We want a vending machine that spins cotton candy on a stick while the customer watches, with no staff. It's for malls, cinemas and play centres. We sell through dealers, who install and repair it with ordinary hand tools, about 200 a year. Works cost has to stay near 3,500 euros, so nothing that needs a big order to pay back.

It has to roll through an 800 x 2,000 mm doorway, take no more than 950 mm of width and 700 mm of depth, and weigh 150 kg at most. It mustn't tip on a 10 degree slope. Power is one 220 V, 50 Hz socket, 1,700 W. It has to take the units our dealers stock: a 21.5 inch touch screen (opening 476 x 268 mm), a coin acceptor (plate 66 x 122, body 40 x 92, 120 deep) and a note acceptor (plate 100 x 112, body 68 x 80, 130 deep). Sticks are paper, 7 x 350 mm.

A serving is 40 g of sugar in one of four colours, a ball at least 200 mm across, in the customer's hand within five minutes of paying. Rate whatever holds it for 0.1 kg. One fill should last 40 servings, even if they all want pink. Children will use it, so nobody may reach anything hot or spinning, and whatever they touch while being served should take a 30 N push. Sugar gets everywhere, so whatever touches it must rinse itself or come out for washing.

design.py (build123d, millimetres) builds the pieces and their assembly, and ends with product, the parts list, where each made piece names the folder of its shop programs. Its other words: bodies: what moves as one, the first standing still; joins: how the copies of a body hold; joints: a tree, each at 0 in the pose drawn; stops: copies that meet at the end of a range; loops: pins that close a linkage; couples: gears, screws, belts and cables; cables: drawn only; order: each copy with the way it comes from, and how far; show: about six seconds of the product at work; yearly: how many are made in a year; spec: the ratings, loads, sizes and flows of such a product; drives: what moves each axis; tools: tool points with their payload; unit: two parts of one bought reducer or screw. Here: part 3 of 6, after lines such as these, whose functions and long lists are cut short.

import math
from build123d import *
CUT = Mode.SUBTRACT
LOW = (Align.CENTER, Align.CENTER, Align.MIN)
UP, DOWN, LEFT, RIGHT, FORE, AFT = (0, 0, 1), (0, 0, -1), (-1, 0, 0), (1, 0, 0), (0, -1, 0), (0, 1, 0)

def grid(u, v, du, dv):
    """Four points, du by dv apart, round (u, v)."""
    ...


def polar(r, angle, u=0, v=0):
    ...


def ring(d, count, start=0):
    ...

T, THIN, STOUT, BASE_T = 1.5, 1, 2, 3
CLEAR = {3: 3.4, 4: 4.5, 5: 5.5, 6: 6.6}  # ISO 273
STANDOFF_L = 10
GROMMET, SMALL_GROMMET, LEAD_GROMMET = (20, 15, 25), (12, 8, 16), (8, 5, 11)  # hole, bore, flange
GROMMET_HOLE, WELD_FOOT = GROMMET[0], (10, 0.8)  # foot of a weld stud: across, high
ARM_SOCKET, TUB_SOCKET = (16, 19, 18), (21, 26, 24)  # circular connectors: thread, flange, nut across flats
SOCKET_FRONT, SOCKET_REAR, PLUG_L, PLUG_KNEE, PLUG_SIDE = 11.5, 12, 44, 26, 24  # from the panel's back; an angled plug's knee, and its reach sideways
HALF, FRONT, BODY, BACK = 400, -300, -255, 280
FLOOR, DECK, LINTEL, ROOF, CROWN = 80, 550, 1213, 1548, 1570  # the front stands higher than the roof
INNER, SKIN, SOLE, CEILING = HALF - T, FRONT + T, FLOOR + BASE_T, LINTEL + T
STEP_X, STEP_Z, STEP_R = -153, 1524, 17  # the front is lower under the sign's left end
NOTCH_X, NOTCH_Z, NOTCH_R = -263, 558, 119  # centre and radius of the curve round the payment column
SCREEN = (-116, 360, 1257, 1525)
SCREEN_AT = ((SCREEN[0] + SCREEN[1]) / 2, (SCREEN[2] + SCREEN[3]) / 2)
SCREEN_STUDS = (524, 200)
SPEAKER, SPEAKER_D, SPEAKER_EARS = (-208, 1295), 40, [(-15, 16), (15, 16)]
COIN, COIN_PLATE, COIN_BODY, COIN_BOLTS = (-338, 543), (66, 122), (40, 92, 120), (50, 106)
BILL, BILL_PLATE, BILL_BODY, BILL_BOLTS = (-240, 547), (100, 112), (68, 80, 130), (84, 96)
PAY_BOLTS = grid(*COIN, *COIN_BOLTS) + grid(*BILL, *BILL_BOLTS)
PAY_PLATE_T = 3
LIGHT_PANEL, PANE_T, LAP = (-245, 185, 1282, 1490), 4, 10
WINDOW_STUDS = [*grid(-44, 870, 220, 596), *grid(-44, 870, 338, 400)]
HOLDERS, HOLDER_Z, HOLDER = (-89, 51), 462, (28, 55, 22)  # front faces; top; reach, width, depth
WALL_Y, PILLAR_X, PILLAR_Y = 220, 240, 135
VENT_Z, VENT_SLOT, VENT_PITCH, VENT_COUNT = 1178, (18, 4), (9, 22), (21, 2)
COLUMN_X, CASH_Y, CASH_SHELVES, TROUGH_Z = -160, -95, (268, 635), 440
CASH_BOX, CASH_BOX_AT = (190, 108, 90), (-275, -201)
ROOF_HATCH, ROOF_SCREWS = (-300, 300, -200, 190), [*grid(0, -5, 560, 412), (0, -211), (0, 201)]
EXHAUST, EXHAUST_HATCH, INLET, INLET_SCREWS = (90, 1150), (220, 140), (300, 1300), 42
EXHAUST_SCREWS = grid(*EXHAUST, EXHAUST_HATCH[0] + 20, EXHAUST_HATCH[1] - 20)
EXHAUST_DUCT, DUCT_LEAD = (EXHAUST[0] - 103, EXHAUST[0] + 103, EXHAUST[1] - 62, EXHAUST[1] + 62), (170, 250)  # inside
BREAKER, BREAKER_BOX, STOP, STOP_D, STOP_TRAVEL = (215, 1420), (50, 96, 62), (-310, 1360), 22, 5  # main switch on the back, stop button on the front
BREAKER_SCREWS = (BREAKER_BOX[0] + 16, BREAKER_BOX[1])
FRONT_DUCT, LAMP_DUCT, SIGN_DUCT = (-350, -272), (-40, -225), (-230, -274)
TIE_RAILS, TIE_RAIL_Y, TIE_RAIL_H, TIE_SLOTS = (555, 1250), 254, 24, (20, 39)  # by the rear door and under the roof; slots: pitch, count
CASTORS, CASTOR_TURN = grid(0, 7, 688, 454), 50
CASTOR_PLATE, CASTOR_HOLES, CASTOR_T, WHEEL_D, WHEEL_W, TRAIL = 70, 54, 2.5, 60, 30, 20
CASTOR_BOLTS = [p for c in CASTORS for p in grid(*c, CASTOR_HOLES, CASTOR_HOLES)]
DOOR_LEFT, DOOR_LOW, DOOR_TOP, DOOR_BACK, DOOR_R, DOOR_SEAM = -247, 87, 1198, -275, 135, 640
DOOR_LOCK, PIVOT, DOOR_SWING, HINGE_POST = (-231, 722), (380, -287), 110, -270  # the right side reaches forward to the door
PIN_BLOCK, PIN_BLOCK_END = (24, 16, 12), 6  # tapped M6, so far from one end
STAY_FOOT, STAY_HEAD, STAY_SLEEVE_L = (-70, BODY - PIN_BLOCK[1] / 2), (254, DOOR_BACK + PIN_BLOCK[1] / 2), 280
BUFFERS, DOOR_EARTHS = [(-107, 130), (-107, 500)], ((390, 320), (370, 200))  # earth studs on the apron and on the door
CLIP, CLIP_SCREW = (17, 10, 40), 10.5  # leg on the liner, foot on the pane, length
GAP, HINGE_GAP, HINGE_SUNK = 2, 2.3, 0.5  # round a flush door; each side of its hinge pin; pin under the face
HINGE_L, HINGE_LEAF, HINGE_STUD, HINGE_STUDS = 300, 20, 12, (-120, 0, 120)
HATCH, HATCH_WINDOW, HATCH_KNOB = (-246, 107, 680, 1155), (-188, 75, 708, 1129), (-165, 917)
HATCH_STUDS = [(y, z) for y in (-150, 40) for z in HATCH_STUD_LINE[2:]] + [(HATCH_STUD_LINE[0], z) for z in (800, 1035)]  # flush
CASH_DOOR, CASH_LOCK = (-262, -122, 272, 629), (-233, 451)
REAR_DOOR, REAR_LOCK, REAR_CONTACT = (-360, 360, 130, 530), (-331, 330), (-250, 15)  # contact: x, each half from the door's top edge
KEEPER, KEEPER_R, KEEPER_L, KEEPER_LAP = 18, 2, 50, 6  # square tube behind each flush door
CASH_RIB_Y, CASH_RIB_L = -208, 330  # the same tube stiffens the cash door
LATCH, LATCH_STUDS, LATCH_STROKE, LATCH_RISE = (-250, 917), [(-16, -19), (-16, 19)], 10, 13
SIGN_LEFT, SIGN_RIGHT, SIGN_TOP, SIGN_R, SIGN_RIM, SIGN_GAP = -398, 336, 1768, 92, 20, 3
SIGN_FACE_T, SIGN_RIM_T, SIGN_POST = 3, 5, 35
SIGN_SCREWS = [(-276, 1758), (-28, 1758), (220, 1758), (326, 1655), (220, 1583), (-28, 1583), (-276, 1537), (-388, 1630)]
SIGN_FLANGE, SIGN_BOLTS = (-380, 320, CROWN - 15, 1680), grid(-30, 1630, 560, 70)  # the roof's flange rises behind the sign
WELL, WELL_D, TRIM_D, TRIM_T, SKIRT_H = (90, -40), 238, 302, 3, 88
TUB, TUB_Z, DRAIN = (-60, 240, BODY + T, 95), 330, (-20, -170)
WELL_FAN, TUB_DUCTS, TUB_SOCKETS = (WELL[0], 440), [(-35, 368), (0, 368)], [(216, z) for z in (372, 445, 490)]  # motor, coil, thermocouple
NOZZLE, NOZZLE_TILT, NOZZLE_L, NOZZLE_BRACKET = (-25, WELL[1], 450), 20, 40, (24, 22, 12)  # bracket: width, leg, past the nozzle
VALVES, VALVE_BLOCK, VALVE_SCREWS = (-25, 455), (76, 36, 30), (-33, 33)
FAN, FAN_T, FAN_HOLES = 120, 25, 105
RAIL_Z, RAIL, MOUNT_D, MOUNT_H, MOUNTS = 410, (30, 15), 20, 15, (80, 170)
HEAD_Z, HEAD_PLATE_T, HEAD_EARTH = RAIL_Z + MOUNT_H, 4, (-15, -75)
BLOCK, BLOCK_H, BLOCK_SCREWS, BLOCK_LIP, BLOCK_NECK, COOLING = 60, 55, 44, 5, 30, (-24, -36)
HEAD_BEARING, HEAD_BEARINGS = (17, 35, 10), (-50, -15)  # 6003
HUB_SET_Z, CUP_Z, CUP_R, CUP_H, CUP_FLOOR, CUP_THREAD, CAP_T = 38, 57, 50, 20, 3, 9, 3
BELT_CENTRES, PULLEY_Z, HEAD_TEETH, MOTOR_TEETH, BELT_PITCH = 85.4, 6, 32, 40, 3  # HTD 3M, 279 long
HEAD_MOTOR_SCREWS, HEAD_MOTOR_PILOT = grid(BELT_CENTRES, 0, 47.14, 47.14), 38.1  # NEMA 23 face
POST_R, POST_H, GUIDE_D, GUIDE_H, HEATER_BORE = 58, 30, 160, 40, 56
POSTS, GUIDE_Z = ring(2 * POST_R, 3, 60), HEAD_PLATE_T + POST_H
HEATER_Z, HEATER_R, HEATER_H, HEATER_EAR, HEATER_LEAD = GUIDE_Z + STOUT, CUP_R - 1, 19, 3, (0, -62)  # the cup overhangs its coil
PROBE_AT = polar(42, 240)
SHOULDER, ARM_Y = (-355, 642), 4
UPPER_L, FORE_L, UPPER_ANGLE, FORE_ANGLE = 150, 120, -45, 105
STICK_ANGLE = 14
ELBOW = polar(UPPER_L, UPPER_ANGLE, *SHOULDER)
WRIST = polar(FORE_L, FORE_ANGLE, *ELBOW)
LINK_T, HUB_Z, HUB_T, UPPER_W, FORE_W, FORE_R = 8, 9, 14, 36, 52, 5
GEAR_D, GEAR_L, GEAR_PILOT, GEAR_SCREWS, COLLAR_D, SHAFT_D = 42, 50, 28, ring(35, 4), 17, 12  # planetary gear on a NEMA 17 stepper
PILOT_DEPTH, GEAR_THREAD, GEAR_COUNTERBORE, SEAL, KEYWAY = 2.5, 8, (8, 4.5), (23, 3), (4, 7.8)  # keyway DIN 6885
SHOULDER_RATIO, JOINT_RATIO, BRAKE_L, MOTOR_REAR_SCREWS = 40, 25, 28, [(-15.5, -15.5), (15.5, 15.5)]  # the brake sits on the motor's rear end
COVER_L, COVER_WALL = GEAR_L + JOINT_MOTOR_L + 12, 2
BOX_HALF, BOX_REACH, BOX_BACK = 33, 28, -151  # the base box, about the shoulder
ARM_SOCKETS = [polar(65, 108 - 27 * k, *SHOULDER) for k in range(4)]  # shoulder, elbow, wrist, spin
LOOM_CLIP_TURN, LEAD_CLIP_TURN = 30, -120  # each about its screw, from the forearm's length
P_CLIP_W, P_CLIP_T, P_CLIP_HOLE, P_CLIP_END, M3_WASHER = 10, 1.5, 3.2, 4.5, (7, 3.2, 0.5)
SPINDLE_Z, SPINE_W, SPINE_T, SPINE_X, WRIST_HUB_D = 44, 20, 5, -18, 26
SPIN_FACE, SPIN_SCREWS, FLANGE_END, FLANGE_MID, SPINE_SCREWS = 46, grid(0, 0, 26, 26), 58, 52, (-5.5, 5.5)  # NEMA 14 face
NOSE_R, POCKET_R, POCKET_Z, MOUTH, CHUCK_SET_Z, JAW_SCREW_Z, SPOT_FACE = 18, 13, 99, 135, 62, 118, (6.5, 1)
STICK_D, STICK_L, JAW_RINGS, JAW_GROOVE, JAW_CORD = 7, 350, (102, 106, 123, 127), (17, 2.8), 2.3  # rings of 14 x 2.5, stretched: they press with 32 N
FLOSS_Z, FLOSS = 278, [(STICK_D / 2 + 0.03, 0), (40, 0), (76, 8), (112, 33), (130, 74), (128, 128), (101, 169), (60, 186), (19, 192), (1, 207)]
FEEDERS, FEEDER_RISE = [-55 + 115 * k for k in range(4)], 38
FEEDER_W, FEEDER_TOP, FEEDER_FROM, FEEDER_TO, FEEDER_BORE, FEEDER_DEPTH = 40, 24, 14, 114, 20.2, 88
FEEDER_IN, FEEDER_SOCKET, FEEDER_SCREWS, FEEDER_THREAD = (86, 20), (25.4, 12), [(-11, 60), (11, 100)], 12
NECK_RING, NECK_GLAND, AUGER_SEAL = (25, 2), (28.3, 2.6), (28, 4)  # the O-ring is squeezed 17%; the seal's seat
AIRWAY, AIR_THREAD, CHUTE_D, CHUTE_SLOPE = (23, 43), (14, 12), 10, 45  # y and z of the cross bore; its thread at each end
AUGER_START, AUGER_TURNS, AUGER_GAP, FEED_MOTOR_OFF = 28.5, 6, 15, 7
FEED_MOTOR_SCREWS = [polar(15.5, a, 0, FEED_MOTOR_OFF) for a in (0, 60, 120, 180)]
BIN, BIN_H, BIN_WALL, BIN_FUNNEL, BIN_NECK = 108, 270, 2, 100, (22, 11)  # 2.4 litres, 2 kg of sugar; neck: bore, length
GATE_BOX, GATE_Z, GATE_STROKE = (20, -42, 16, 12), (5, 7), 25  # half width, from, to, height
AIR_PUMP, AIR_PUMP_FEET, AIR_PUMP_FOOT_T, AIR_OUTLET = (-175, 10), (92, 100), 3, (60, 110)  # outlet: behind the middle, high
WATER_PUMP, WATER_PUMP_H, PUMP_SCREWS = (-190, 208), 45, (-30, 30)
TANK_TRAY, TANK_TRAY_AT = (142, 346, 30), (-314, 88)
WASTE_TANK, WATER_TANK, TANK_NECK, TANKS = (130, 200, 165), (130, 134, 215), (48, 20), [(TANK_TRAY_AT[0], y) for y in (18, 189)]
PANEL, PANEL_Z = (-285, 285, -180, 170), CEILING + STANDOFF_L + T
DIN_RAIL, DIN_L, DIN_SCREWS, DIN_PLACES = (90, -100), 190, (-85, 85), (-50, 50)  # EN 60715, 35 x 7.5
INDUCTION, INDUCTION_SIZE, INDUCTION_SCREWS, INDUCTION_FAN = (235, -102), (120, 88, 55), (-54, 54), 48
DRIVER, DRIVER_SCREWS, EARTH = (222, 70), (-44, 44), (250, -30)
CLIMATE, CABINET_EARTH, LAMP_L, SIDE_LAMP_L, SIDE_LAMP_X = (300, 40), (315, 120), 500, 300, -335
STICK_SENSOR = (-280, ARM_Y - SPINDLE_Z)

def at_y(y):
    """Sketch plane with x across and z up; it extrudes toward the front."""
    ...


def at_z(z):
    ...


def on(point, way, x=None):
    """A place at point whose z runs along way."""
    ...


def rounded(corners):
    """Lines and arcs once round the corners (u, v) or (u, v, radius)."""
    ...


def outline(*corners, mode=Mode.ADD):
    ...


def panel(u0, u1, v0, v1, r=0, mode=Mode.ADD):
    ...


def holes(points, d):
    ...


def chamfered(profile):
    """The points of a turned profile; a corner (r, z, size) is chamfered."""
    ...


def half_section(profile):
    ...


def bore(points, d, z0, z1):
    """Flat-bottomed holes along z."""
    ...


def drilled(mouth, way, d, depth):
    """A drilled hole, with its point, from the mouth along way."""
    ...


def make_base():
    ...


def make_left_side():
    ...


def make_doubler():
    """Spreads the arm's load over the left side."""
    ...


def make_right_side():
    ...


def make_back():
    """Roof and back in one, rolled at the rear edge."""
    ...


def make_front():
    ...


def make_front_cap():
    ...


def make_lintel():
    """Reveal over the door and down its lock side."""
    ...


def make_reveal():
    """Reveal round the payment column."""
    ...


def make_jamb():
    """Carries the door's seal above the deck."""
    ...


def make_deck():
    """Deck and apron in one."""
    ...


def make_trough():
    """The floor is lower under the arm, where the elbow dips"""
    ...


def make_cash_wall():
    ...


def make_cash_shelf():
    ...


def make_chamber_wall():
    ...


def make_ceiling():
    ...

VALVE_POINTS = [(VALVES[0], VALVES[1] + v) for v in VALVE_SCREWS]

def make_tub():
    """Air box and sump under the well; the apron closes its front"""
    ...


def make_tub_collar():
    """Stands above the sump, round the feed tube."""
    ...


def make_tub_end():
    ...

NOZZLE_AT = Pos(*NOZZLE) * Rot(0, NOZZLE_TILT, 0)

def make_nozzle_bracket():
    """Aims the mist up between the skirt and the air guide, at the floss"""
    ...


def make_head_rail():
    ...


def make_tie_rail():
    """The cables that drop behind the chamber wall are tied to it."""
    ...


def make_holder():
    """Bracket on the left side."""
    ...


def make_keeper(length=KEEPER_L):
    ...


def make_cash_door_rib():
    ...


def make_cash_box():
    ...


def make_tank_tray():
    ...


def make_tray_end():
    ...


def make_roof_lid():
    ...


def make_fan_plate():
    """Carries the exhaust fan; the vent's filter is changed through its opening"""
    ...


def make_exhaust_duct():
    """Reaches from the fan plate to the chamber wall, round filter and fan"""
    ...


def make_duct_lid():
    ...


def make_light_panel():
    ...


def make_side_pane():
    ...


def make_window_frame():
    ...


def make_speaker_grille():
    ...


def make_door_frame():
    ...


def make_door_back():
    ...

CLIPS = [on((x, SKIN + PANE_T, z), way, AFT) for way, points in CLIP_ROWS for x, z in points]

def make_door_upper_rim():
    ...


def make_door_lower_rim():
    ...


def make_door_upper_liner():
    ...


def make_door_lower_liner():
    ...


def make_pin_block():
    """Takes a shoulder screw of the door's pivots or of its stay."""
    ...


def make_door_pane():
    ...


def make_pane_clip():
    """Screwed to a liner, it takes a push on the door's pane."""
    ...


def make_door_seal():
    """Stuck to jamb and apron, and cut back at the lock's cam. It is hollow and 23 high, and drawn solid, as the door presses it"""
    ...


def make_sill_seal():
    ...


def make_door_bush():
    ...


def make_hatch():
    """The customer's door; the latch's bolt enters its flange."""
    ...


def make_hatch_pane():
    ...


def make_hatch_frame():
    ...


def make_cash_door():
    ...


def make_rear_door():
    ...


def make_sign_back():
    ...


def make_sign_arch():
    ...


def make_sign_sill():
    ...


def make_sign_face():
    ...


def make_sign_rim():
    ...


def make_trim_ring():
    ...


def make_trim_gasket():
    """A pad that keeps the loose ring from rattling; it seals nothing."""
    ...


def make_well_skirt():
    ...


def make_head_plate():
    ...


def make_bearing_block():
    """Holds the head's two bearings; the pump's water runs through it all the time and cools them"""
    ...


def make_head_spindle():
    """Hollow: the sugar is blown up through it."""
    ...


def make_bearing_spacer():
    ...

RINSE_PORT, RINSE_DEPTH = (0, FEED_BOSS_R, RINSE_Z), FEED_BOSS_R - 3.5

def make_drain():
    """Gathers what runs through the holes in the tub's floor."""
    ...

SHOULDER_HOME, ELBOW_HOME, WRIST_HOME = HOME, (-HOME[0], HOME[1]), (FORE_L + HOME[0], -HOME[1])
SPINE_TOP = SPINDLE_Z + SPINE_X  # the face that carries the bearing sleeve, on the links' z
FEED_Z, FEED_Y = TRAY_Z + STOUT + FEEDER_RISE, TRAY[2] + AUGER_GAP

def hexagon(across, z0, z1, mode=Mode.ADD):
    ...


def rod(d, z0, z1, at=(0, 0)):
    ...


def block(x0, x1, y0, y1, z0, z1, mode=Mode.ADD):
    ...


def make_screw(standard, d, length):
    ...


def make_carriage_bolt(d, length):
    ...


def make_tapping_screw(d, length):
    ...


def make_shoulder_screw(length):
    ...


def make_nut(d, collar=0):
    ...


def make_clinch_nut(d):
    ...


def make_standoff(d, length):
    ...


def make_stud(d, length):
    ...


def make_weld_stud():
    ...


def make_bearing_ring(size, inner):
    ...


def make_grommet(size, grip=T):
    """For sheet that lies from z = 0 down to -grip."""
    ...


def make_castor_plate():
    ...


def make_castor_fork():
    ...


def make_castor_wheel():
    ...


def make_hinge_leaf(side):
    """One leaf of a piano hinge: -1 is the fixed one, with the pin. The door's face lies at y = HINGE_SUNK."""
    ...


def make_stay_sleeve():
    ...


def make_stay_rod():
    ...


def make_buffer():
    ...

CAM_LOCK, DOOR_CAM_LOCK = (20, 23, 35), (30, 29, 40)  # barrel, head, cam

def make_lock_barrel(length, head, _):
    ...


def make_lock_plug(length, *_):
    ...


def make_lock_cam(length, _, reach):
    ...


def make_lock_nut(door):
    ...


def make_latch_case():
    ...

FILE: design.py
def make_latch_bolt():
    with BuildPart() as bolt:
        with BuildSketch(Plane.XZ):
            outline((-12, LATCH_RISE - 5), (2, LATCH_RISE - 5), (LATCH_STROKE, LATCH_RISE + 4), (LATCH_STROKE, LATCH_RISE + 5), (-12, LATCH_RISE + 5))
        extrude(amount=5, both=True)
        block(-16, -12, -7, 7, LATCH_RISE - 7, LATCH_RISE + 7)
    return bolt.part


def make_knob():
    with BuildPart() as knob:
        revolve(half_section([(2.5, 0), (8, 0), (8, 5), (20, 5, 1), (20, 11, 2.5), (0, 11), (0, 8), (2.5, 8)]), Axis.Z)
    return knob.part


def make_brick(length, width, height):
    with BuildPart() as brick:
        with BuildSketch():
            RectangleRounded(length, width, 2)
        extrude(amount=height)
    return brick.part


def make_screen():
    with BuildPart() as screen:
        block(-250, 250, -146, 146, -30, 0)
        block(-110, 110, -80, 80, -42, -30)  # the computer
        with BuildSketch():
            Rectangle(SCREEN_STUDS[0] + 16, SCREEN_STUDS[1] + 20)
            holes(grid(0, 0, *SCREEN_STUDS), CLEAR[4])
        extrude(amount=-2)
        bore(grid(0, 0, *SCREEN_STUDS), WELD_FOOT[0] + 0.5, -WELD_FOOT[1] - 0.05, 0)
        with BuildSketch():
            RectangleRounded(SCREEN[1] - SCREEN[0] - 1, SCREEN[3] - SCREEN[2] - 1, 3)
        extrude(amount=0.5)
    return screen.part


def make_speaker():
    with BuildPart() as speaker:
        revolve(half_section([(0, -20), (11, -20), (11, -10), (19, -3), (19, 0), (16, 0), (0, -5)]), Axis.Z)
        with BuildSketch():
            for u, v in SPEAKER_EARS:
                SlotCenterPoint((0.95 * u, 0.95 * v), (u, v), 8)
            holes(SPEAKER_EARS, 3)
        extrude(amount=-4)
    return speaker.part


def acceptor(plate, body, bolts):
    extrude(Face(rounded([(u, v, 4) for u, v in (grid(0, 0, *plate)[k] for k in (0, 2, 3, 1))])), PAY_PLATE_T, dir=UP)
    block(-body[0] / 2, body[0] / 2, -body[1] / 2, body[1] / 2, -body[2], 0)
    for u, v in grid(0, 0, *bolts):  # square, for the necks of carriage bolts
        block(u - 2.1, u + 2.1, v - 2.1, v + 2.1, 0, PAY_PLATE_T, CUT)


def make_coin_acceptor():
    with BuildPart() as unit:
        acceptor(COIN_PLATE, COIN_BODY, COIN_BOLTS)
        with Locations((0, 31, PAY_PLATE_T)):
            Cone(17, 13, 6, align=LOW)
        block(-1.5, 1.5, 17, 45, -20, 10, CUT)  # coin slot
        block(-17, 17, 1, 11, PAY_PLATE_T - 0.6, 5, CUT)
        rod(13, 0, 9, (15, -14))  # return button
        block(-9, 15, -56, -36, 0, 12)  # return cup
        block(0, 6, -50, -20, -12, 12, CUT)
    return unit.part


def make_bill_acceptor():
    with BuildPart() as unit:
        acceptor(BILL_PLATE, BILL_BODY, BILL_BOLTS)
        with BuildSketch(), Locations((3, 7)):
            RectangleRounded(48, 20, 5)
        extrude(amount=8)
        block(-17, 23, 2, 10, -20, 8, CUT)  # mouth
        with BuildSketch(), Locations((2, 47)):  # lamp
            SlotOverall(28, 10)
        extrude(amount=5)
        block(-19, 23, -28, -13, PAY_PLATE_T - 1, 5, CUT)  # display
    return unit.part


def make_fan():
    with BuildPart() as fan:
        with BuildSketch():
            RectangleRounded(FAN, FAN, 6)
            holes([(0, 0)], FAN - 4)
            holes(grid(0, 0, FAN_HOLES, FAN_HOLES), 4.3)
        extrude(amount=FAN_T)
        rod(42, 0, FAN_T - 2)
        block(-59, 59, -2, 2, 0, 3)
        block(-2, 2, -59, 59, 0, 3)
        for k in range(7):
            with Locations(Rot(0, 0, 360 * k / 7) * Pos(37, 0, 13) * Rot(35, 0, 0)):
                Box(38, 24, 1.2)
    return fan.part


def make_inlet():
    with BuildPart() as inlet:
        with BuildSketch():
            RectangleRounded(INLET_SCREWS + 10, 30, 4)
            holes([(-INLET_SCREWS / 2, 0), (INLET_SCREWS / 2, 0)], 3.2)
        extrude(amount=3)
        block(-15.5, 15.5, -11.5, 11.5, -45, 0)
        block(-14, 14, -10, 10, -16, 3, CUT)
        for x, y in ((-6.5, -4), (6.5, -4), (0, 4)):
            block(x - 2.5, x + 2.5, y - 1, y + 1, -17, -2)
    return inlet.part


def make_breaker():
    """Its lever lies sunk behind a clear flap, which isn't drawn"""
    width, height, depth = BREAKER_BOX
    with BuildPart() as breaker:
        with BuildSketch():
            RectangleRounded(BREAKER_SCREWS[0] + 14, BREAKER_SCREWS[1] + 24, 5)
            holes(grid(0, 0, *BREAKER_SCREWS), 4.8)
        extrude(amount=3)
        block(-width / 2, width / 2, -height / 2, height / 2, -depth, 0)
        block(-20, 20, -25, 25, -12, 3, CUT)
        block(-16, 16, -8, 0, -12, -2)
    return breaker.part


def make_stop_body():
    with BuildPart() as body:
        revolve(half_section([(0, -13), (STOP_D / 2, -13), (STOP_D / 2, 0), (14.75, 0), (14.75, 11, 1), (9.15, 11), (9.15, 10 - STOP_TRAVEL),
                              (0, 10 - STOP_TRAVEL)]), Axis.Z)
    return body.part


def make_stop_head():
    with BuildPart() as head:
        revolve(Plane.XZ * Face(rounded([(0, 10), (9, 10), (9, 20), (20, 20, 1.5), (20, 39, 9.5), (0, 39)])), Axis.Z)
    return head.part


def make_stop_ring():
    with BuildPart() as nut:
        with BuildSketch(at_z(-STOUT)):
            Circle(14.5)
            holes(ring(29, 12), 2.9)
            holes([(0, 0)], STOP_D)
        extrude(amount=-6)
    return nut.part


def make_stop_contacts():
    with BuildPart() as contacts:
        block(-14.75, 14.75, -14.75, 14.75, -19, -13)
        block(-5, 5, -19, 19, -47, -19)
    return contacts.part


def make_socket(size):
    """Its flange lies on the panel's back; its pins aren't drawn"""
    d, flange, _ = size
    with BuildPart() as socket:
        rod(d, -7.5, SOCKET_FRONT)
        rod(flange, -2.5, 0)
        rod(0.6 * d, -SOCKET_REAR, 0)
        bore([(0, 0)], d - 2.8, 1, SOCKET_FRONT)
    return socket.part


def make_socket_nut(size):
    with BuildPart() as nut:
        hexagon(size[2], T, T + 2)
        bore([(0, 0)], size[0], T, T + 2)
    return nut.part


def make_cable_plug(size, angled=False):
    d = size[0]
    with BuildPart() as plug:
        rod(d + 3, 6, 16)
        bore([(0, 0)], d, 6, SOCKET_FRONT)
        rod(d - 3, 1.5, SOCKET_FRONT)
        rod(d + 1, 16, PLUG_KNEE + d / 2 if angled else PLUG_L)
        if angled:
            with Locations(on((0, 0, PLUG_KNEE), RIGHT)):
                Cylinder(6, PLUG_SIDE, align=LOW)
    return plug.part


def make_p_clip(size):
    """Drawn shut, its screw at the origin; the cables run along y."""
    d, reach = size
    with BuildPart() as clip:
        with BuildSketch(Plane.XZ):
            panel(-P_CLIP_END, reach, 0, 2 * P_CLIP_T)
            with Locations((reach, d / 2 + P_CLIP_T)):
                Circle(d / 2 + P_CLIP_T)
                Circle(d / 2, mode=CUT)
        extrude(amount=P_CLIP_W / 2, both=True)
        bore([(0, 0)], P_CLIP_HOLE, 0, 2 * P_CLIP_T)
    return clip.part


def make_lamp(length):
    with BuildPart() as lamp:
        with BuildSketch(Plane.YZ):
            outline((-8.5, 0), (8.5, 0), (8.5, 8, 5), (-8.5, 8, 5))
        extrude(amount=length / 2, both=True)
    return lamp.part


# ======== Bought units: drives

def stepper_body(side, z0, z1):
    corners = [(u, v, 0.12 * side) for u, v in (grid(0, 0, side, side)[k] for k in (0, 2, 3, 1))]
    extrude(at_z(z0) * Face(rounded(chamfered(corners))), z1 - z0, dir=UP)


def make_geared_stepper(length):
    with BuildPart() as motor:
        rod(GEAR_D, -GEAR_L, 0)
        rod(GEAR_PILOT - 0.05, 0, 2)
        stepper_body(42, -GEAR_L - length, -GEAR_L)
        bore([(0, 0)], COLLAR_D + 0.1, -14, 2)
        bore([(0, 0)], COLLAR_D + 6.1, -14, -10)
        bore([(0, 0)], 5.1, -GEAR_L - length + 2, -14)
        bore([(0, 0)], 22.2, BRAKE_L - GEAR_L - length + 7, -GEAR_L - 7)
        bore(GEAR_SCREWS, 4, -GEAR_THREAD, 0)
        bore(MOTOR_REAR_SCREWS, 3, -GEAR_L - length, 6 - GEAR_L - length)
    return motor.part


def make_rotor(length):
    """Rotor and sun shaft of a geared stepper; its planets and its brake's disc aren't drawn"""
    with BuildPart() as rotor:
        rod(5, -GEAR_L - length + 2.1, -14.1)
        rod(22, BRAKE_L - GEAR_L - length + 7.1, -GEAR_L - 7.1)
    return rotor.part


def make_gear_output():
    end = HUB_Z + HUB_T - 0.5
    with BuildPart() as shaft:
        revolve(half_section([(0, -13.95), (COLLAR_D / 2 + 3, -13.95), (COLLAR_D / 2 + 3, -10.05), (COLLAR_D / 2, -10.05), (COLLAR_D / 2, HUB_Z, 0.3),
                              (SHAFT_D / 2 - 0.01, HUB_Z), (SHAFT_D / 2 - 0.01, end, 0.5), (2, end), (2, end - 11), (0, end - 11)]), Axis.Z)
        block(SHAFT_D / 2 - 2.5, KEYWAY[1] - 0.3, 0.01 - KEYWAY[0] / 2, KEYWAY[0] / 2 - 0.01, HUB_Z + 0.5, end - 1)
    return shaft.part


def make_spin_motor():
    with BuildPart() as motor:
        stepper_body(35, -28, 0)
        rod(21.95, 0, 2)
        bore([(0, 0)], 5.1, -20, 2)
        bore([(0, 0)], 14.1, -20, -8)
        bore(SPIN_SCREWS, 3, -5.5, 0)
    return motor.part


def make_motor_shaft(d, length, rotor):
    """A shaft with a flat toward +x, and the rotor that holds it in its case."""
    with BuildPart() as shaft:
        rod(d - 0.02, -9, length)
        rod(rotor, -19.95, -8.05)
        block(d / 2 - 0.5, d, -d, d, length - 14, length, CUT)
    return shaft.part


def make_head_motor():
    with BuildPart() as motor:
        with BuildSketch():
            RectangleRounded(57, 57, 5)
            holes([(x - BELT_CENTRES, y) for x, y in HEAD_MOTOR_SCREWS], 4)
        extrude(amount=-6)
        revolve(half_section([(0, -76), (28, -76, 2), (28, -6), (HEAD_MOTOR_PILOT / 2, -6), (HEAD_MOTOR_PILOT / 2, 1.6), (0, 1.6)]), Axis.Z)
        bore([(0, 0)], 8.1, -20, 2)
        bore([(0, 0)], 24.1, -20, -8)
    return motor.part


def make_feed_motor():
    with BuildPart() as motor:
        rod(37, -27, 0, (0, FEED_MOTOR_OFF))
        rod(31, -60, -27, (0, FEED_MOTOR_OFF))
        rod(12, 0, 3)
        bore([(0, 0)], 6.1, -20, 3)
        bore([(0, 0)], 14.1, -20, -8)
        bore(FEED_MOTOR_SCREWS, 3, -6, 0)
    return motor.part


def pulley_r(teeth):
    return teeth * BELT_PITCH / math.pi / 2 - 0.38


PULLEY_SET_Z = 16.5


def make_pulley(teeth, shaft, hub):
    r = pulley_r(teeth)
    with BuildPart() as pulley:
        with BuildSketch():
            Circle(r)
            holes(ring(2 * r - 0.5, teeth), 1.9)
        extrude(amount=13)
        rod(2 * r + 5, 0, 1.5)
        rod(2 * r + 5, 11.5, 13)
        rod(hub, 13, 20)
        bore([(0, 0)], shaft, 0, 20)
        drilled((hub / 2, 0, PULLEY_SET_Z), LEFT, 4, hub / 2 - 2)
    return pulley.part

def belt_loop(out):
    small, large = pulley_r(HEAD_TEETH) + out, pulley_r(MOTOR_TEETH) + out
    angle = 90 + math.degrees(math.asin((large - small) / BELT_CENTRES))
    a, b, c, d = polar(small, angle), polar(small, -angle), polar(large, -angle, BELT_CENTRES), polar(large, angle, BELT_CENTRES)
    return Wire([Edge.make_three_point_arc(a, (-small, 0), b), Edge.make_line(b, c), Edge.make_three_point_arc(c, (BELT_CENTRES + large, 0), d),
                 Edge.make_line(d, a)])


def make_belt():
    with BuildPart() as belt:
        extrude(Pos(0, 0, 2) * Face(belt_loop(1.3), [belt_loop(0)]), 9, dir=UP)
    return belt.part


PROBE = on((*PROBE_AT, 0), DOWN)


def make_heater():
    """Induction coil on ferrite, potted together with its lead. It stands still, 2 under the cup, and is cooled by the well's air."""
    with BuildPart() as heater:
        with BuildSketch():
            for x, y in POSTS:
                SlotCenterPoint((0.85 * x, 0.85 * y), (x, y), 10)
        extrude(amount=HEATER_EAR)
        revolve(half_section([(HEATER_BORE / 2, 0), (HEATER_R, 0), (HEATER_R, HEATER_H, 1), (HEATER_BORE / 2, HEATER_H, 1)]), Axis.Z)
        block(-7, 7, HEATER_LEAD[1] - 6, 4 - HEATER_R, 0, 10)  # the lead leaves downward, through a slot of the shield
        bore(POSTS, CLEAR[4], 0, HEATER_EAR)
        bore([PROBE_AT], 6, 0, 10)
        bore([PROBE_AT], 5, 0, HEATER_H)
    return heater.part


def make_probe():
    """Looks up through the coil at the cup's underside."""
    with BuildPart() as probe:
        rod(4.5, -17, 0)
        rod(6, -8, 0)
        hexagon(8, 0, 4)
    return probe.part


def make_post():
    with BuildPart() as post:
        hexagon(7, 0, POST_H)
        rod(4, -6, 0)
        bore([(0, 0)], 4, POST_H - 10, POST_H)
    return post.part


def make_mount():
    with BuildPart() as mount:
        rod(MOUNT_D, 0, MOUNT_H)
        rod(6, -18, MOUNT_H + 18)
    return mount.part


def make_barb(thread):
    with BuildPart() as barb:
        rod(6, -thread, 0)
        hexagon(8, 0, 4)
        rod(4.5, 4, 14)
        bore([(0, 0)], 3, -thread, 14)
    return barb.part


def make_mist_nozzle():
    with BuildPart() as nozzle:
        rod(4.5, -20, 0)
        rod(6, -8, NOZZLE_L)
        hexagon(8, 0, 4)
        bore([(0, 0)], 3, -20, NOZZLE_L - 2)
        bore([(0, 0)], 0.5, 0, NOZZLE_L)
    return nozzle.part


AIR_BARB = (10, 6, 30)  # thread, hexagon, tip


def make_air_barb():
    length, head, tip = AIR_BARB
    teeth = [point for k in range(4) for point in ((5, tip - 4.8 * (4 - k)), (5.6, tip - 4.8 * (4 - k)))]
    with BuildPart() as barb:
        revolve(half_section([(0, -length), (7, -length, 0.9), (7, 0), (5, 0), *teeth, (4.9, tip), (0, tip)]), Axis.Z)
        hexagon(19, 0, head)
        bore([(0, 0)], 7.5, -length, tip)
    return barb.part


def make_home_switch():
    with BuildPart() as switch:
        rod(5, -25, 0)
    return switch.part


def make_switch_nut():
    with BuildPart() as nut:
        hexagon(8, -2.5, 0)
        bore([(0, 0)], 5, -2.5, 0)
    return nut.part


def make_air_pump():
    x, y = (pitch / 2 + 7 for pitch in AIR_PUMP_FEET)
    with BuildPart() as pump:
        block(-x, x, -y, y, 0, AIR_PUMP_FOOT_T)
        block(-25, 25, -y, y, 0, 30)
        with Locations(on((0, 0, 55), AFT)):
            Cylinder(38, 158)
        rod(10, 55, AIR_OUTLET[1], (0, AIR_OUTLET[0]))
        bore(grid(0, 0, *AIR_PUMP_FEET), CLEAR[4], 0, AIR_PUMP_FOOT_T)
    return pump.part


def make_water_pump():
    with BuildPart() as pump:
        block(-20, 20, -38, 38, 0, 8)
        block(-20, 20, -38, -8, 8, WATER_PUMP_H)
        with Locations(on((0, -8, 25), AFT)):
            Cylinder(17.5, 46, align=LOW)
        for x in (-9, 9):
            rod(4.5, WATER_PUMP_H, WATER_PUMP_H + 12, (x, -23))
        bore([(0, v) for v in PUMP_SCREWS], 4, 0, 7)
    return pump.part


def make_tank(size, level):
    """A float switch hangs from its cap down to that level."""
    width, length, height = size
    with BuildPart() as tank:
        Box(*size, align=LOW)
        fillet(tank.edges(), 12)
        rod(TANK_NECK[0], height, height + TANK_NECK[1])
        with BuildSketch(at_z(2)):
            RectangleRounded(width - 12, length - 12, 10)
        extrude(amount=height - 6, mode=CUT)
        bore([(0, 0)], 15, height - 5, height + TANK_NECK[1])
        rod(6, level, height, (0, -14))
        rod(18, level - 10, level + 10, (0, -14))
    return tank.part


def bin_shape(wall):
    foot = GATE_BOX[3]
    with BuildPart() as shape:
        with BuildSketch(at_z(foot)):
            RectangleRounded(BIN - 2 * wall, BIN - 2 * wall, 14 - wall)
        extrude(amount=BIN_H - foot)
        revolve(half_section([(0, foot), (BIN_NECK[0] / 2 + BIN_WALL - wall, foot), (0.7 * BIN - wall, BIN_FUNNEL), (0.7 * BIN - wall, BIN_H), (0, BIN_H)]),
                Axis.Z, mode=Mode.INTERSECT)
    return shape.part


def make_bin():
    """Airtight, or the air would blow up through the sugar. With its gate pushed shut it is carried away to fill and to wash."""
    half, front, rear, foot = GATE_BOX
    with BuildPart() as canister:
        add(bin_shape(0))
        add(bin_shape(BIN_WALL), mode=CUT)
        block(-half, half, front, rear, 0, foot)
        rod(NECK_RING[0], -BIN_NECK[1], 0)
        bore([(0, 0)], BIN_NECK[0], -BIN_NECK[1], foot)
        block(-14.1, 14.1, front + 3, rear, GATE_Z[0] - 0.05, GATE_Z[1] + 0.05, CUT)
        block(-17.1, 17.1, front + 3, front + 7 + GATE_STROKE, GATE_Z[0] - 0.05, GATE_Z[1] + 0.05, CUT)
    return canister.part


def make_bin_gate():
    """Drawn open; its two wings end its stroke."""
    tip, tab = GATE_BOX[1] + 3 + GATE_STROKE, BIN / 2
    with BuildPart() as gate:
        block(-14, 14, tip, tab, *GATE_Z)
        block(-17, 17, tip, tip + 4, *GATE_Z)
        block(-14, 14, tab - 2, tab, GATE_Z[0], GATE_Z[1] + 8)
        bore([(0, 0)], BIN_NECK[0], *GATE_Z)
    return gate.part


def make_bin_lid():
    with BuildPart() as lid:
        with BuildSketch(at_z(BIN_H - 10)):
            RectangleRounded(BIN + 2 * BIN_WALL, BIN + 2 * BIN_WALL, 14 + BIN_WALL)
        extrude(amount=10 + BIN_WALL)
        add(bin_shape(0), mode=CUT)
    return lid.part


# ======== Bought units: electrics

def make_supply(size, pitch, screw):
    x, y, height = size[0] / 2, size[1] / 2, size[2]
    with BuildPart() as supply:
        block(-x, x, -y, y, 0, height)
        block(x - 17, x, -y, y, 18, height, CUT)  # the terminals lie on this step
        with BuildSketch(at_z(height)), Locations((-12, 0)), GridLocations(12, 1, int(size[0] / 16), 1):
            Rectangle(4, size[1] - 30)
        extrude(amount=-2, mode=CUT)
        bore(grid(0, 0, *pitch), screw, 0, 6)
    return supply.part


def make_din_rail():
    with BuildPart() as rail:
        with BuildSketch(Plane.YZ):
            outline((-17.5, 6.5), (-13.5, 6.5), (-13.5, 0), (13.5, 0), (13.5, 6.5), (17.5, 6.5), (17.5, 7.5), (12.5, 7.5), (12.5, 1), (-12.5, 1), (-12.5, 7.5),
                    (-17.5, 7.5))
        extrude(amount=DIN_L / 2, both=True)
        bore([(x, 0) for x in DIN_SCREWS], CLEAR[4], 0, 1)
    return rail.part


def make_din_module(height):
    """A module two units wide, whose clip grips the rail's rims."""
    with BuildPart() as module:
        with BuildSketch(Plane.YZ):
            outline((-41, 3), (-15.5, 3), (-15.5, 6.5), (-17.5, 6.5), (-17.5, 7.5), (17.5, 7.5), (17.5, 6.5), (15.5, 6.5), (15.5, 3), (41, 3),
                    (41, 48), (22, 48), (22, height), (-22, height), (-22, 48), (-41, 48))
        extrude(amount=18, both=True)
    return module.part


def make_flanged_unit(length, width, height, screws):
    with BuildPart() as unit:
        block(-length / 2, length / 2, -width / 2, width / 2, 0, height)
        for x in screws:
            block(*sorted((x - math.copysign(5, x), math.copysign(length, x))), -6, 6, 3, height, CUT)
        bore([(x, 0) for x in screws], CLEAR[4], 0, 3)
    return unit.part


def make_heater_driver():
    """Its own fan blows through its heat sink"""
    with BuildPart() as driver:
        add(make_flanged_unit(*INDUCTION_SIZE, INDUCTION_SCREWS))
        with BuildSketch(at_y(INDUCTION_SIZE[1] / 2)), Locations((0, INDUCTION_SIZE[2] / 2)):
            Circle(INDUCTION_FAN / 2)
            Circle(INDUCTION_FAN / 4, mode=CUT)
        extrude(amount=10, mode=CUT)
    return driver.part


# ======== What the arm holds

def make_stick():
    with BuildPart() as stick:
        rod(STICK_D, POCKET_Z, POCKET_Z + STICK_L)
    return stick.part


def make_floss():
    end, core, skin = POCKET_Z + STICK_L - FLOSS_Z, STICK_D / 2 + 3, [(0.97 * r, 3 + 0.96 * z) for r, z in FLOSS[1:-1]]
    with BuildPart() as floss:
        with BuildSketch(Plane.XZ):
            with BuildLine():
                Spline(*FLOSS)
                Polyline(FLOSS[-1], (0, FLOSS[-1][1]), (0, skin[-1][1]), skin[-1])
                Spline(*skin)
                Polyline(skin[0], (core, 3), (core, end), (FLOSS[0][0], end), FLOSS[0])
            make_face()
        revolve(axis=Axis.Z)
    return floss.part


# ======== Places

def link(pivot, angle):
    along = polar(1, angle)
    return on((pivot[0], ARM_Y, pivot[1]), FORE, (along[0], 0, along[1]))


def on_level(points, z, way=UP, frame=Location()):
    return [frame * on((x, y, z), way) for x, y in points]


def on_front(points, y, way=FORE):
    return [on((x, y, z), way, RIGHT) for x, z in points]


def on_side(points, x, way):
    return [on((x, y, z), way) for y, z in points]


def each(piece, places):
    return [place * piece for place in places]


BASE, UPPER, FOREARM_AT, HAND = link(SHOULDER, 0), link(SHOULDER, UPPER_ANGLE), link(ELBOW, FORE_ANGLE), link(WRIST, STICK_ANGLE)
SPINDLE = HAND * on((0, 0, SPINDLE_Z), RIGHT, UP)
GEAR_SEATS = [BASE, FOREARM_AT, FOREARM_AT * Pos(FORE_L, 0)]
HUBS = [UPPER, UPPER * Pos(UPPER_L, 0) * Rot(0, 0, 180), HAND]
CAPS = [hub * Pos(0, 0, z) for hub, z in zip(HUBS, (HUB_Z + HUB_T, HUB_Z + HUB_T, SPINE_TOP))]
HOME_SEATS = [BASE * Pos(*SHOULDER_HOME), FOREARM_AT * Pos(*ELBOW_HOME), FOREARM_AT * Pos(*WRIST_HOME)]
HEAD = Pos(*WELL, HEAD_Z)
HEAD_MOTOR = HEAD * Pos(BELT_CENTRES, 0)
HEATER_AT, CAP_AT = HEAD * Pos(0, 0, HEATER_Z), HEAD * Pos(0, 0, CUP_Z + CUP_H)
MOUNT_POINTS = grid(*WELL, *MOUNTS)
FEEDS = [on((x, FEED_Y, FEED_Z), AFT, RIGHT) for x in FEEDERS]
BINS = [Pos(x, FEED_Y + FEEDER_IN[0], FEED_Z + FEEDER_TOP) for x in FEEDERS]
AIR_PORTS = [feed * on((side * FEEDER_W / 2, *AIRWAY), (side, 0, 0)) for feed in FEEDS for side in (-1, 1)]
CASTOR_PLACES = [Pos(x, y, FLOOR) for x, y in CASTORS]
FORKS = [place * Rot(0, 0, CASTOR_TURN) for place in CASTOR_PLACES]
HINGES = [on((HINGE_SUNK - HALF, door[1], (door[2] + door[3]) / 2), DOWN, FORE) for door in (HATCH, CASH_DOOR)]
HINGES += [on((REAR_DOOR[1], BACK - HINGE_SUNK, (REAR_DOOR[2] + REAR_DOOR[3]) / 2), DOWN, LEFT)]
LOCKS = [on((-HALF, *CASH_LOCK), LEFT, FORE), on((REAR_LOCK[0], BACK, REAR_LOCK[1]), AFT, LEFT)]
DOOR_LOCK_AT = on((DOOR_LOCK[0], FRONT, DOOR_LOCK[1]), FORE, LEFT)
LATCH_AT = on((-INNER, *LATCH), RIGHT, AFT)
SCREEN_POINTS = grid(*SCREEN_AT, *SCREEN_STUDS)
SPEAKER_SCREWS = [(SPEAKER[0] + u, SPEAKER[1] + v) for u, v in SPEAKER_EARS]
KEEPER_OFF = KEEPER_LAP - KEEPER / 2
BOARD_Z = PANEL_Z - T + STANDOFF_L
LAMPS = [on((60, -190, CEILING), DOWN, RIGHT), on((60, 80, CEILING), DOWN, RIGHT), *on_front([(-60, 1635), (-60, 1705)], BODY - T)]
DOOR_SWITCH_X = NOTCH_X + DOOR_R + 20
REAR_SWITCH_AT, REAR_MAGNET_AT = on_front([(REAR_CONTACT[0], REAR_DOOR[3] + k * REAR_CONTACT[1]) for k in (1, -1)], BACK - T)
STOP_AT, VALVES_AT = on((STOP[0], FRONT, STOP[1]), FORE, RIGHT), on((VALVES[0], TUB[3] + T, VALVES[1]), AFT, UP)
# the shoulder's plug points at its motor, the other three hang their cables downward
ARM_PORTS = [on((x, WALL_Y + T, z), FORE, DOWN if k else (SHOULDER[0] - x, 0, SHOULDER[1] - z)) for k, (x, z) in enumerate(ARM_SOCKETS)]
P_CLIPS = [seat * on((*MOTOR_REAR_SCREWS[1], -COVER_L), DOWN, (*polar(1, turn), 0)) for seat, turn in zip(GEAR_SEATS[1:], (LOOM_CLIP_TURN, LEAD_CLIP_TURN))]
TUB_PORTS = on_front(TUB_SOCKETS, TUB[3] + T)
WATER_BARBS = [*(HEAD * on((COOLING[0], k * BLOCK / 2, COOLING[1]), (0, k, 0)) for k in (-1, 1)), HEAD * on(RINSE_PORT, AFT)]
STAY = on((*STAY_FOOT, SOLE + PIN_BLOCK[2]), UP, (STAY_HEAD[0] - STAY_FOOT[0], STAY_HEAD[1] - STAY_FOOT[1], 0))
PIN_BLOCKS = [Pos(*PIVOT, DOOR_LOW + T), Pos(*PIVOT, DOOR_TOP - T - PIN_BLOCK[2]), Pos(*STAY_HEAD, DOOR_LOW), Pos(*STAY_FOOT, SOLE)]
EARTH_STUDS = [Pos(*CABINET_EARTH, CEILING + T), *on_front(DOOR_EARTHS[:1], BODY), *on_front(DOOR_EARTHS[1:], DOOR_BACK, AFT)]
EARTHS = [Pos(*EARTH, PANEL_Z), HEAD * Pos(*HEAD_EARTH, HEAD_PLATE_T), *(stud * Pos(0, 0, WELD_FOOT[1]) for stud in EARTH_STUDS)]
GROMMETS = [*on_level([FRONT_DUCT, LAMP_DUCT], CEILING, DOWN), *on_level([FRONT_DUCT], CASH_SHELVES[1], DOWN), *on_front(TUB_DUCTS, TUB[3]),
            BASE * on((0, 0, BOX_BACK - 4), DOWN), Pos(*SIGN_DUCT, STEP_Z)]

if __name__ == "__main__":
    button = {size: make_screw("ISO7380", *size) for size in ((3, 6), (3, 8), (3, 10), (3, 16), (4, 6), (4, 8), (4, 10), (4, 12), (5, 8), (5, 10), (5, 12))}
    socket = {size: make_screw("ISO4762", *size) for size in ((3, 16), (3, 20), (4, 8), (4, 10), (4, 12))}
    clinch = {d: make_clinch_nut(d) for d in (4, 5, 6)}
    keeper, m4_nut, locking_nut, pivot_screw = make_keeper(), make_nut(4), make_nut(4, 1.8), make_shoulder_screw(10)
    assembly = Compound(children=[
        # Cabinet
        Location() * make_base(),  # Base-1
        Location() * make_left_side(),  # Left side-1
        Location() * make_doubler(),  # Doubler-1
        Location() * make_right_side(),  # Right side-1
        Location() * make_back(),  # Back-1
        Location() * make_front(),  # Front-1
        Location() * make_front_cap(),  # Front cap-1
        Location() * make_lintel(),  # Lintel-1
        Location() * make_reveal(),  # Reveal-1
        Location() * make_jamb(),  # Jamb-1
        Location() * make_deck(),  # Deck-1
        Location() * make_trough(),  # Trough-1
        Location() * make_cash_wall(),  # Cash wall-1
        *each(make_cash_shelf(), [Pos(0, 0, z) for z in CASH_SHELVES]),  # Cash shelf
        Location() * make_chamber_wall(),  # Chamber wall-1
        Location() * make_ceiling(),  # Ceiling-1
        Location() * make_tub(),  # Tub-1
        Location() * make_tub_end(),  # Tub end-1
        Pos(*DRAIN, TUB_Z) * make_drain(),  # Drain-1
        Pos(*WELL) * make_tub_collar(),  # Tub collar-1
        Location() * make_nozzle_bracket(),  # Nozzle bracket-1
        *each(make_tie_rail(), [Pos(0, 0, z) for z in TIE_RAILS]),  # Tie rail
        *each(make_head_rail(), [Pos(WELL[0], WELL[1] + k * MOUNTS[1] / 2, RAIL_Z) for k in (-1, 1)]),  # Head rail
        *each(make_holder(), [Pos(-HALF, y, HOLDER_Z) for y in HOLDERS]),  # Holder
        on((KEEPER / 2 - INNER, HATCH_WINDOW[0], HATCH[2] + KEEPER_OFF), AFT, RIGHT) * keeper,  # Keeper-1
        Pos(KEEPER / 2 - INNER, CASH_DOOR[0] + KEEPER_OFF, CASH_LOCK[1]) * keeper,  # Keeper-2
        Pos(REAR_DOOR[0] + KEEPER_OFF, BACK - T - KEEPER / 2, REAR_LOCK[1]) * keeper,  # Keeper-3
        Pos(*TANK_TRAY_AT, SOLE) * make_tank_tray(),  # Tank tray-1
        *each(make_tray_end(), [Pos(TANK_TRAY_AT[0], TANK_TRAY_AT[1] + k * (TANK_TRAY[1] + THIN) / 2, SOLE) for k in (-1, 1)]),  # Tray end
        Pos(*CASH_BOX_AT, CASH_SHELVES[0] + T) * make_cash_box(),  # Cash box-1
        Pos(0, 0, ROOF) * make_roof_lid(),  # Roof lid-1
        *each(make_tapping_screw(4.2, 9.5), on_level(ROOF_SCREWS, ROOF + T)),  # Roof screw
        *each(make_grommet(GROMMET), GROMMETS),  # Grommet
        *each(make_castor_plate(), CASTOR_PLACES),  # Castor plate
        *each(make_castor_fork(), FORKS),  # Castor fork
        *each(make_castor_wheel(), FORKS),  # Castor wheel
        *each(make_stud(6, 12), on_level(CASTOR_BOLTS, SOLE, DOWN)),  # Castor stud
        *each(make_nut(6), on_level(CASTOR_BOLTS, FLOOR - CASTOR_T, DOWN)),  # Castor nut
        Pos(-INNER, 0, 0) * make_light_panel(),  # Light panel-1
        Pos(INNER - PANE_T, 0, 0) * make_side_pane(),  # Side pane-1
        Pos(INNER - PANE_T - T, 0, 0) * make_window_frame(),  # Window frame-1
        *each(make_stud(4, 12), on_side(WINDOW_STUDS, HALF, LEFT)),  # Window stud
        *each(m4_nut, on_side(WINDOW_STUDS, INNER - PANE_T - T, LEFT)),  # Window nut
        *each(make_lamp(LAMP_L), LAMPS),  # Lamp
        on((SIDE_LAMP_X, -30, CEILING + T), UP, AFT) * make_lamp(SIDE_LAMP_L),  # Side lamp-1
        *each(make_fan(), [*on_front([WELL_FAN], TUB[3] + T, AFT), *on_front([EXHAUST], BACK)]),  # Fan
        *each(make_tapping_screw(5.5, 13), on_front(grid(*WELL_FAN, FAN_HOLES, FAN_HOLES), TUB[3])
              + on_front(grid(*EXHAUST, FAN_HOLES, FAN_HOLES), BACK + T, AFT)),  # Fan screw
        Location() * make_fan_plate(),  # Fan plate-1
        Location() * make_exhaust_duct(),  # Exhaust duct-1
        Location() * make_duct_lid(),  # Duct lid-1
        Pos(*DUCT_LEAD, EXHAUST_DUCT[3] + T) * make_grommet(SMALL_GROMMET),  # Duct grommet-1
        *each(make_tapping_screw(4.2, 9.5), on_front(EXHAUST_SCREWS, BACK + T, AFT)),  # Plate screw
        on((WELL[0], WALL_Y + T, VENT_Z), AFT, RIGHT) * make_brick(200, 54, 10),  # Vent filter-1
        on((*CLIMATE, CEILING), DOWN) * make_brick(40, 20, 12),  # Climate sensor-1
        on((*STICK_SENSOR, CEILING), DOWN) * make_brick(30, 20, 12),  # Stick sensor-1
        # Front
        on((SCREEN_AT[0], SKIN, SCREEN_AT[1]), FORE, RIGHT) * make_screen(),  # Screen-1
        *each(make_weld_stud(), on_front(SCREEN_POINTS, SKIN, AFT) + on_level(LATCH_STUDS, 0, frame=LATCH_AT) + EARTH_STUDS),  # Weld stud
        *each(m4_nut, on_front(SCREEN_POINTS, SKIN + 2, AFT) + on_level(LATCH_STUDS, T, frame=LATCH_AT)),  # Stud nut
        on_front([SPEAKER], SKIN)[0] * make_speaker(),  # Speaker-1
        on_front([SPEAKER], FRONT)[0] * make_speaker_grille(),  # Speaker grille-1
        *each(button[3, 6], on_front(SPEAKER_SCREWS, FRONT - T)),  # Speaker screw
        on_front([COIN], FRONT)[0] * make_coin_acceptor(),  # Coin acceptor-1
        on_front([BILL], FRONT)[0] * make_bill_acceptor(),  # Bill acceptor-1
        *each(locking_nut, on_front(PAY_BOLTS, SKIN, AFT)),  # Acceptor nut
        *each(make_carriage_bolt(4, 12), on_front(PAY_BOLTS, FRONT - PAY_PLATE_T)),  # Acceptor bolt
        # Sign
        Location() * make_sign_back(),  # Sign back-1
        Location() * make_sign_arch(),  # Sign arch-1
        Location() * make_sign_sill(),  # Sign sill-1
        Location() * make_sign_face(),  # Sign face-1
        Location() * make_sign_rim(),  # Sign rim-1
        *each(make_standoff(4, SIGN_POST), on_front(SIGN_SCREWS, BODY)),  # Sign post
        *each(make_screw("ISO7380", 4, 16), on_front(SIGN_SCREWS, BODY - SIGN_POST - SIGN_FACE_T - SIGN_RIM_T)),  # Sign screw
        *each(clinch[5], on_front(SIGN_BOLTS, BODY - T)),  # Sign nut
        *each(button[5, 8], on_front(SIGN_BOLTS, BODY + T, AFT)),  # Sign bolt
        Pos(*SIGN_DUCT, STEP_Z + SIGN_GAP + T) * make_grommet(SMALL_GROMMET),  # Sign grommet-1
        # Doors
        Location() * make_door_frame(),  # Door frame-1
        Location() * make_door_upper_rim(),  # Door upper rim-1
        Location() * make_door_lower_rim(),  # Door lower rim-1
        Location() * make_door_upper_liner(),  # Door upper liner-1
        Location() * make_door_lower_liner(),  # Door lower liner-1
        Location() * make_door_back(),  # Door back-1
        *each(make_pin_block(), PIN_BLOCKS),  # Pin block
        Location() * make_door_pane(),  # Door pane-1
        *each(make_pane_clip(), CLIPS),  # Pane clip
        *each(clinch[4], [clip * on((CLIP_SCREW, 0, -T), DOWN) for clip in CLIPS]),  # Clip nut
        *each(button[4, 6], [clip * Pos(CLIP_SCREW, 0, T) for clip in CLIPS]),  # Clip screw
        Location() * make_door_seal(),  # Door seal-1
        Location() * make_sill_seal(),  # Sill seal-1
        *each(make_door_bush(), [Pos(*PIVOT, SOLE), Pos(*PIVOT, CEILING + T)]),  # Door bush
        on((*PIVOT, DOOR_LOW + T - 10), DOWN) * pivot_screw,  # Lower pivot-1
        Pos(*PIVOT, DOOR_TOP - T + 25) * make_shoulder_screw(25),  # Upper pivot-1
        STAY * make_stay_sleeve(),  # Stay sleeve-1
        STAY * make_stay_rod(),  # Stay rod-1
        *each(pivot_screw, [place * Pos(0, 0, PIN_BLOCK[2] + 10) for place in PIN_BLOCKS[2:]]),  # Stay pin
        *each(clinch[6], on_front(BUFFERS, BODY + T, AFT)),  # Buffer nut
        *each(make_buffer(), on_front(BUFFERS, BODY)),  # Door buffer
        DOOR_LOCK_AT * make_lock_barrel(*DOOR_CAM_LOCK),  # Door lock barrel-1
        DOOR_LOCK_AT * make_lock_plug(*DOOR_CAM_LOCK),  # Door lock plug-1
        DOOR_LOCK_AT * make_lock_cam(*DOOR_CAM_LOCK),  # Door lock cam-1
        DOOR_LOCK_AT * make_lock_nut(DOOR_BACK - FRONT),  # Door lock nut-1
        *each(make_brick(27, 14, 8), [Pos(DOOR_SWITCH_X, BODY + 11, DECK), REAR_SWITCH_AT]),  # Door switch
        *each(make_brick(27, 14, 8), [on((DOOR_SWITCH_X, DOOR_BACK, DECK + 2), AFT, UP), REAR_MAGNET_AT]),  # Door magnet
        Location() * make_hatch(),  # Hatch-1
        Pos(-INNER, 0, 0) * make_hatch_pane(),  # Hatch pane-1
        Pos(PANE_T - INNER, 0, 0) * make_hatch_frame(),  # Hatch frame-1
        *each(make_stud(4, 12), on_side(HATCH_STUDS, -HALF, RIGHT)),  # Hatch stud
        *each(m4_nut, on_side(HATCH_STUDS, PANE_T + T - INNER, RIGHT)),  # Hatch nut
        on((-INNER, *HATCH_KNOB), LEFT) * make_knob(),  # Knob-1
        on((PANE_T - INNER, *HATCH_KNOB), RIGHT) * button[5, 10],  # Knob screw-1
        LATCH_AT * make_latch_case(),  # Latch case-1
        LATCH_AT * make_latch_bolt(),  # Latch bolt-1
        Location() * make_cash_door(),  # Cash door-1
        Pos(KEEPER / 2 - INNER, CASH_RIB_Y, sum(CASH_DOOR[2:]) / 2) * make_cash_door_rib(),  # Cash door rib-1
        Location() * make_rear_door(),  # Rear door-1
        *each(make_hinge_leaf(-1), HINGES),  # Fixed leaf
        *each(make_hinge_leaf(1), HINGES),  # Door leaf
        *each(make_stud(3, 8), [hinge * on((HINGE_STUD, HINGE_SUNK, z), FORE) for hinge in HINGES for z in HINGE_STUDS]),  # Hinge stud

        *each(make_nut(3), [hinge * on((HINGE_STUD, -2, z), FORE) for hinge in HINGES for z in HINGE_STUDS]),  # Hinge nut
        *each(make_lock_barrel(*CAM_LOCK), LOCKS),  # Lock barrel
        *each(make_lock_plug(*CAM_LOCK), LOCKS),  # Lock plug
        *each(make_lock_cam(*CAM_LOCK), LOCKS),  # Lock cam
        *each(make_lock_nut(T), LOCKS),  # Lock nut
        # Well and head
        Pos(*WELL, DECK + TRIM_T) * make_trim_ring(),  # Trim ring-1
        Pos(*WELL, DECK) * make_trim_gasket(),  # Trim gasket-1
        Pos(*WELL, DECK + TRIM_T - SKIRT_H) * make_well_skirt(),  # Well skirt-1
        *each(clinch[6], [*on_level(MOUNT_POINTS, RAIL_Z - T, DOWN), NOZZLE_AT * on((0, 0, -T), DOWN)]),  # Tub nut
        NOZZLE_AT * make_mist_nozzle(),  # Mist nozzle-1
        VALVES_AT * make_flanged_unit(*VALVE_BLOCK, VALVE_SCREWS),  # Valve block-1
        *each(clinch[4], on_front(VALVE_POINTS, TUB[3])),  # Valve nut
        *each(button[4, 8], on_front(VALVE_POINTS, TUB[3] + T + 3, AFT)),  # Valve screw
        *each(make_socket(TUB_SOCKET), TUB_PORTS),  # Tub socket
        *each(make_socket_nut(TUB_SOCKET), TUB_PORTS),  # Tub socket nut
        *each(make_cable_plug(TUB_SOCKET), TUB_PORTS),  # Head plug
        *each(make_mount(), on_level(MOUNT_POINTS, RAIL_Z)),  # Head mount
        *each(make_nut(6, 1.8), on_level(MOUNT_POINTS, HEAD_Z + HEAD_PLATE_T)),  # Mount nut
        HEAD * make_head_plate(),  # Head plate-1
        HEAD * make_bearing_block(),  # Bearing block-1
        *each(button[5, 12], on_level(grid(0, 0, BLOCK_SCREWS, BLOCK_SCREWS), HEAD_PLATE_T, frame=HEAD)),  # Block screw
        *each(make_barb(6), WATER_BARBS),  # Water barb
        *each(make_bearing_ring(HEAD_BEARING, True), [HEAD * Pos(0, 0, z) for z in HEAD_BEARINGS]),  # Head bearing inner
        *each(make_bearing_ring(HEAD_BEARING, False), [HEAD * Pos(0, 0, z) for z in HEAD_BEARINGS]),  # Head bearing outer
        HEAD * make_head_spindle(),  # Head spindle-1
        HEAD * make_bearing_spacer(),  # Bearing spacer-1
